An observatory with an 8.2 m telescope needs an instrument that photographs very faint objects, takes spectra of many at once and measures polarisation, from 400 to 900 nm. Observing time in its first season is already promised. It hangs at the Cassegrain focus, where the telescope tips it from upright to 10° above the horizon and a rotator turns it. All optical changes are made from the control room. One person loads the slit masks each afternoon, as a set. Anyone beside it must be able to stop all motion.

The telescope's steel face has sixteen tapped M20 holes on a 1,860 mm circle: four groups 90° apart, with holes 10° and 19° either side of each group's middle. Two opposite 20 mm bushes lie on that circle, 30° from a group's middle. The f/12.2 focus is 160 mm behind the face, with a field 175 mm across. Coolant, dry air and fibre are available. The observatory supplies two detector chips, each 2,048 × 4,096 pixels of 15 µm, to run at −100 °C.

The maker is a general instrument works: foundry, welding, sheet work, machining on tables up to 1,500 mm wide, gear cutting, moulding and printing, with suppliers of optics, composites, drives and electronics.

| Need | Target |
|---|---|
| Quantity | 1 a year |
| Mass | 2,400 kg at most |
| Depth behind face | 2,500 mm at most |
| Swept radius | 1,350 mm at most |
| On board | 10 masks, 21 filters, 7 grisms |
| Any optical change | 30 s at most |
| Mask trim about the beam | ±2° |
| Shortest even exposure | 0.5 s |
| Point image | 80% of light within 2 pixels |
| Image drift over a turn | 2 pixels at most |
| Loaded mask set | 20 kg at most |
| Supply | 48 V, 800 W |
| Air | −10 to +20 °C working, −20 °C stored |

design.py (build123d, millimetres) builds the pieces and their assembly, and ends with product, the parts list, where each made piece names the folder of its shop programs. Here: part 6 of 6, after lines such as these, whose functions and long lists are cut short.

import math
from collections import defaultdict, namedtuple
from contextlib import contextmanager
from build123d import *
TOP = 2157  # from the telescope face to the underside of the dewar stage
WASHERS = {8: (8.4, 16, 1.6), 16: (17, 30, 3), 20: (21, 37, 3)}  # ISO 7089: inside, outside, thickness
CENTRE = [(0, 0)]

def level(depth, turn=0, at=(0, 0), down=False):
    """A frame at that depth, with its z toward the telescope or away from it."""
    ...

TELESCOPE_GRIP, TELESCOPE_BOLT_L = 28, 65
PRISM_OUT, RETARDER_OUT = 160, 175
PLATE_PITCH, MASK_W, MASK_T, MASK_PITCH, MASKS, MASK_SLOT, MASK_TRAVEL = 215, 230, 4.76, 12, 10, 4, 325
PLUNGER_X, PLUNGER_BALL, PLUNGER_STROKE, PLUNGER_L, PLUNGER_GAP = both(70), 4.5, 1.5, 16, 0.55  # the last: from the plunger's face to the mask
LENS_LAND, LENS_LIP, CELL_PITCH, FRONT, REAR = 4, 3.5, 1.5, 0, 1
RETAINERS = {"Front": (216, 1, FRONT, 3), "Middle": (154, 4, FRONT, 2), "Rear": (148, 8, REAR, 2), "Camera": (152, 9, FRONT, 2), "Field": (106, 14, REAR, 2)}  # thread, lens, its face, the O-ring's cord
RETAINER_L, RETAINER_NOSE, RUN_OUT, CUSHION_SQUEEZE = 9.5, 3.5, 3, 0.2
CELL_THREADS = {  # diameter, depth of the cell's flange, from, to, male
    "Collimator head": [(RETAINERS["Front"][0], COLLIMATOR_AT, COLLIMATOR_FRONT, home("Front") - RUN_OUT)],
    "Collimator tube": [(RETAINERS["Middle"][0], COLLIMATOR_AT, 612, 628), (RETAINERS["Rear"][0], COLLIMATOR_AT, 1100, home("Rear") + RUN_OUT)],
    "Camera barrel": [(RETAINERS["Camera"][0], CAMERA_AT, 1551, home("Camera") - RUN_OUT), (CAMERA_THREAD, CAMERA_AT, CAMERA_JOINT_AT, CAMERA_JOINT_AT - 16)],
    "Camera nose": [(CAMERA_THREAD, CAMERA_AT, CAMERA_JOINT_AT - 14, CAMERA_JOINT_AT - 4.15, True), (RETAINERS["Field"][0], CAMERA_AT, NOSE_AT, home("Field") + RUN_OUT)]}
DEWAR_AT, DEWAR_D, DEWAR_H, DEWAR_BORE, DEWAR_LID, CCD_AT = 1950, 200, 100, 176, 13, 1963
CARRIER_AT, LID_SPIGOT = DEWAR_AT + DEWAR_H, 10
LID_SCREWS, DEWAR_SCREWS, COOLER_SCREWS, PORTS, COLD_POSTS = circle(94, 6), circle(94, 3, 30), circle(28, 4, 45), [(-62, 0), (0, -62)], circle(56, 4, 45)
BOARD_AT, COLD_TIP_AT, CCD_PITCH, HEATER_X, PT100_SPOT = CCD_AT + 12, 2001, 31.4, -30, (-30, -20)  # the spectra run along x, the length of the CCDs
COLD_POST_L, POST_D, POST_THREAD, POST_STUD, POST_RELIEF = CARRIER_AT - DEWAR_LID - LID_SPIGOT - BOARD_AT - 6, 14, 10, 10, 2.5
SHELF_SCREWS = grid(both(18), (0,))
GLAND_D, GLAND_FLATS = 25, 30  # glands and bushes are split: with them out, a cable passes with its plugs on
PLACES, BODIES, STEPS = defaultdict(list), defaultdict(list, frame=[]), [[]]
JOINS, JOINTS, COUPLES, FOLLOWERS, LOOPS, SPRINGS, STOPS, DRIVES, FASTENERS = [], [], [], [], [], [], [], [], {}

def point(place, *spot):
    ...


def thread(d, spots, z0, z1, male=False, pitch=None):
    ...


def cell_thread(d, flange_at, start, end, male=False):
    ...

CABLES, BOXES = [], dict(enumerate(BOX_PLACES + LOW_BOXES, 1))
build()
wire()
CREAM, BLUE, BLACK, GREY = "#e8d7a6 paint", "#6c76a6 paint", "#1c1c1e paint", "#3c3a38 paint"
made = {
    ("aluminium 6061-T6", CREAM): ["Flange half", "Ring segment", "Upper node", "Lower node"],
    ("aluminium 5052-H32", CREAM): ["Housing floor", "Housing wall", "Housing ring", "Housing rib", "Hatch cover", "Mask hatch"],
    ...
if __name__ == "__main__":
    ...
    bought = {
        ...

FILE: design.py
        "Air inlet": {"bought": "push-in bulkhead fitting M8 x 1 for 4 mm tube, with restrictor for 2 l/min", "material": "brass", "finish": "nickel", "grams": 12, "threads": thread(8, CENTRE, 0, -14, True, 1)},
        "Air nozzle": {"bought": "push-in fitting M5 for 4 mm tube", "material": "brass", "finish": "nickel", "grams": 5, "threads": thread(5, CENTRE, 0, -4, True)},

        "Motherboard": {"bought": "aluminium nitride plate 94 x 94 x 6", "material": "ceramic", "finish": "light grey plastic", "grams": 170},
        "CCD": {"bought": "back-lit CCD, 2048 x 4096 pixels of 15 um", "material": "silicon", "finish": "dark blue plastic", "grams": 5},
        "Heater": {"bought": "film resistor 250 ohm 10 W", "material": "ceramic", "finish": "black plastic", "grams": 3},
        "Platinum sensor": {"bought": "Pt100 temperature sensor, four leads", "material": "ceramic", "finish": "white plastic", "grams": 0.3},
        "Cooler clip": {"bought": "rubber-lined pipe clip 62 with M6 boss", "material": "steel", "finish": "zinc steel", "grams": 70, "threads": thread(6, CENTRE, 0, -9)},
        "Stirling cooler": {"bought": "Stirling cooler 5 W at 77 K, 48 V, water-cooled, with O-ring flange", "material": "stainless steel", "finish": BLACK, "grams": 4500, "threads": thread(4, CENTRE, CARRIER_AT - COLD_TIP_AT, CARRIER_AT - COLD_TIP_AT - 10)},
        "Vacuum port": {"bought": "KF16 adapter, M16 x 1.5", "material": "stainless steel", "finish": "stainless steel", "grams": 80, "threads": thread(16, CENTRE, 0, -14, True, 1.5)},
        "Feedthrough": {"bought": "hermetic multi-pin connector M16 x 1.5", "material": "stainless steel", "finish": "stainless steel", "grams": 80, "threads": thread(16, CENTRE, 0, -14, True, 1.5)},
        "Ion pump": {"bought": "ion pump 2 l/s with KF16 tee and clamp", "material": "steel", "finish": "#44484c paint", "grams": 3200, "threads": thread(5, SHELF_SCREWS, 0, 13)},
        "Pump clamp": {"bought": "ion pump 2 l/s with KF16 tee and clamp", "material": "plastic", "finish": "yellow plastic", "grams": 40},
        "Vacuum valve": {"bought": "vacuum valve KF16", "material": "aluminium", "finish": "white paint", "grams": 450, "threads": thread(5, SHELF_SCREWS, 0, 13)},
        "Pump supply": {"bought": "ion pump supply 48 V", "material": "aluminium", "finish": BLACK, "grams": 400, "threads": thread(5, SHELF_SCREWS, 0, 13)},
        "Preamplifier": {"bought": "CCD front end, 48 V: preamplifiers, clock and bias drivers, 16-bit converters, heater controller, fibre link", "material": "aluminium", "finish": GREY, "grams": 1100, "threads": thread(5, SHELF_SCREWS, 0, 13)},
        "Coolant manifold": {"bought": "two-way coolant manifold with self-gripping hose barbs, and valves or flow gauges", "material": "brass", "finish": "brass", "grams": 1400},
        "Flow gauge": {"bought": "two-way coolant manifold with self-gripping hose barbs, and valves or flow gauges", "material": "brass", "finish": "white paint", "grams": 90},
        "Handwheel": {"bought": "two-way coolant manifold with self-gripping hose barbs, and valves or flow gauges", "material": "aluminium", "finish": "red paint", "grams": 35},
        "Cold plate": {"bought": "liquid cold plate 192 x 76, with self-gripping barbs for 12 mm hose", "material": "aluminium", "finish": "aluminium", "grams": 480},
        "Power supply": {"bought": "DC converter 48 V to 24 V 8 A, fused, with serial feed-through", "material": "aluminium", "finish": "aluminium", "grams": 650},
        "Safety relay": {"bought": "safety relay with 48 V 40 A contactor, fuses and terminals", "material": "plastic", "finish": "yellow plastic", "grams": 600},
        "VME rack": {"bought": "VME rack, 7 slots, 48 V, with processor, serial, CCD sequencer and frame memory boards, and fibre links", "material": "aluminium", "finish": "aluminium", "grams": 7000},
        "Stop button": {"bought": "emergency stop button 22 mm, two break contacts", "material": "plastic", "finish": "red plastic", "grams": 40, "threads": thread(22, CENTRE, 0, -40, True, 1.5)},
        "Button nut": {"bought": "ring nut M22 x 1.5", "material": "plastic", "finish": "black plastic", "grams": 2, "threads": thread(22, CENTRE, 0, 6, False, 1.5)},
        "Terminal box": {"bought": "terminal box, six leads to two keyed sockets", "material": "plastic", "finish": "grey plastic", "grams": 60},
        "Temperature sensor": {"bought": "screw-on thermistor 100 k", "material": "plastic", "finish": "white plastic", "grams": 2},
        "Cable gland": {"bought": "split cable gland M25 x 1.5, with reducing inserts that grip 3 to 12 mm", "material": "brass", "finish": "nickel", "grams": 55, "threads": thread(GLAND_D, CENTRE, 0, -9, True, 1.5)},
        "Gland nut": {"bought": "split gland lock nut M25 x 1.5", "material": "brass", "finish": "nickel", "grams": 9, "threads": thread(GLAND_D, CENTRE, 0, 3.5, False, 1.5)},
        "Panel nut": {"bought": "connector lock nut M16 x 1.5", "material": "brass", "finish": "nickel", "grams": 3, "threads": thread(16, CENTRE, 0, 3, False, 1.5)},
        "Ball plunger": {"bought": "spring plunger M8 x 16 with ball, 18 to 31 N, thread-locked", "material": "stainless steel", "finish": "stainless steel", "grams": 4, "threads": thread(8, CENTRE, 0, -PLUNGER_L, True)},
        "Plunger ball": {"bought": "spring plunger M8 x 16 with ball, 18 to 31 N, thread-locked", "material": "stainless steel", "finish": "stainless steel", "grams": 0.4},
        "Spring anchor": {"bought": "spring anchor post M5 x 20", "material": "stainless steel", "finish": "stainless steel", "grams": 6, "threads": thread(5, CENTRE, 0, -9, True)},
        "Shoulder screw": {"bought": "shoulder screw ISO 7379 8 x 16, M6", "material": "steel", "finish": "steel", "grams": 14, "threads": thread(6, CENTRE, 0, -11, True)},
        "Thumb screw": {"bought": "captive knurled thumb screw M5 x 23", "material": "stainless steel", "finish": "stainless steel", "grams": 22, "threads": thread(5, CENTRE, -13, -23, True)},
        "Insulation pin": {"bought": "split snap rivet 3 x 12", "material": "plastic", "finish": "white plastic", "grams": 0.2},
        **{f"Washer M{d}": {"bought": f"ISO7089 M{d}"} for d in WASHERS},
        "Wide washer": {"bought": "washer ISO 7093 M4", "material": "stainless steel", "finish": "stainless steel", "grams": 1},
        "Clinch nut": {"bought": "CLINCH M4"},
        "Thin nut M8": {"bought": "ISO4035 M8x1"},
        "Thin nut M12": {"bought": "ISO4035 M12x1"},
        "Dowel 6x18": {"bought": "ISO2338 6x18"},
        "Dowel 8x50": {"bought": "ISO2338 8x50"},
        "Power inlet": {"bought": "keyed panel connector M16 x 1.5, 48 V 20 A", "material": "brass", "finish": "nickel", "grams": 70, "threads": thread(16, CENTRE, 0, -14, True, 1.5)},
        "Fibre inlet": {"bought": "keyed panel connector M16 x 1.5, optical fibres", "material": "brass", "finish": "nickel", "grams": 70, "threads": thread(16, CENTRE, 0, -14, True, 1.5)},
        "Coolant coupler": {"bought": "self-sealing panel coupler M16 x 1.5 for 12 mm hose", "material": "brass", "finish": "brass", "grams": 70, "threads": thread(16, CENTRE, 0, -14, True, 1.5)},
        "Standoff": {"bought": "STANDOFF M3x16"},
        "Sheet grommet": {"bought": "slit rubber grommet 24, groove 3", "material": "rubber", "finish": "black rubber", "grams": 3},
        "Plate grommet": {"bought": "slit rubber cable bush 24, groove 12.7", "material": "rubber", "finish": "black rubber", "grams": 5},
        "Floor grommet": {"bought": "slit rubber cable bush 24, groove 16", "material": "rubber", "finish": "black rubber", "grams": 6},
        "Tube grommet": {"bought": "slit rubber cable bush 24, groove 8", "material": "rubber", "finish": "black rubber", "grams": 4},
        "Blanking plug": {"bought": "blind rubber grommet 24, groove 8", "material": "rubber", "finish": "black rubber", "grams": 7},
        "Dowel 3x6": {"bought": "ISO2338 3x6"},
        "Dowel 4x12": {"bought": "ISO2338 4x12"},
        "Dowel 10x90": {"bought": "ISO2338 10x90"},
        "Dowel 10x30": {"bought": "ISO2338 10x30"},
        "Dowel 12x50": {"bought": "ISO2338 12x50"},
        "Dowel 8x25": {"bought": "ISO2338 8x25"},
        "Dowel 6x30": {"bought": "ISO2338 6x30"},
        "Nut M8": {"bought": "ISO4032 M8"},
    }
    standard = {"Screw": "ISO4762", "Bolt": "ISO4017", "Button screw": "ISO7380", "Set screw": "ISO4026"}
    pieces = {name: {"folder": name.lower().replace(" ", "_"), "material": material, "finish": finish} for (material, finish), names in made.items() for name in names}
    pieces.update(bought)
    pieces.update({name: {"bought": f"{standard[kind]} M{d}x{length}"} for name, (kind, d, length) in FASTENERS.items()})
    pieces[f"Bolt M20x{TELESCOPE_BOLT_L}"]["hosted"] = True
    pieces["Cold strap"]["flexible"] = True
    pieces["Cold post"]["threads"] = thread(POST_THREAD, CENTRE, -POST_STUD, -POST_RELIEF, True)
    pieces["Dewar lid"]["threads"] = thread(POST_THREAD, COLD_POSTS, DEWAR_LID + LID_SPIGOT, DEWAR_LID + LID_SPIGOT - POST_STUD - 2.5)
    for name, (d, *_) in RETAINERS.items():
        pieces[f"{name} retainer"]["threads"] = thread(d, CENTRE, RETAINER_NOSE, RETAINER_L, True, CELL_PITCH)
    for name, threads in CELL_THREADS.items():
        pieces[name]["threads"] = [t for args in threads for t in cell_thread(*args)]

    product = {
        "name": "FOCAS faint object camera and spectrograph",
        "yearly": 1,
        "part_of": "8.2 m Subaru Telescope",
        "stands": False,
        "mounted": ["Flange half-1", "Flange half-2"],
        "pieces": pieces,
        "bodies": BODIES,
        "joins": JOINS,
        "joints": JOINTS,
        "stops": STOPS,
        "couples": COUPLES,
        "followers": FOLLOWERS,
        "loops": LOOPS,
        "springs": SPRINGS,
        "drives": DRIVES,
        "tools": [{"on": "Dewar vessel-1", "at": point(level(CCD_AT)), "payload_kg": 0.1}],
        "cables": CABLES,
        "order": STEPS[0],
        # The rack lets the elevator run only while one of the changer's switches is made, and the changer only with the mask stage on its zero switch
        "show": [
            {"move": {"changer": MASK_TRAVEL, "retarder": RETARDER_OUT, "prism": PRISM_OUT, "shutter": 90}, "seconds": 1.3},
            {"move": {"changer": 0, "aux": 45, "grism": 90, "filter 1": -90, "filter 2": 45}, "seconds": 1.3},
            {"move": {"elevator": -60, "mask stage": 2, "retarder": -PLATE_PITCH, "prism": 0, "dewar x": 10, "dewar y": -10, "focus": 3}, "seconds": 1.2},
            {"move": {"elevator": 0, "mask stage": 0, "quarter-wave": 90, "half-wave": 45, "dewar x": -10, "dewar y": 10, "focus": -3}, "seconds": 1.2},
            {"move": {"shutter": 180, "dewar x": 0, "dewar y": 0, "focus": 0}, "seconds": 0.8},
        ],
        "spec": {"grams": 2100000, "size": [None, None, TOP + TELESCOPE_BOLT_L - TELESCOPE_GRIP - WASHERS[20][2]], "volts": 48, "watts": 800, "hot": {"Heater-1": -100}},
    }
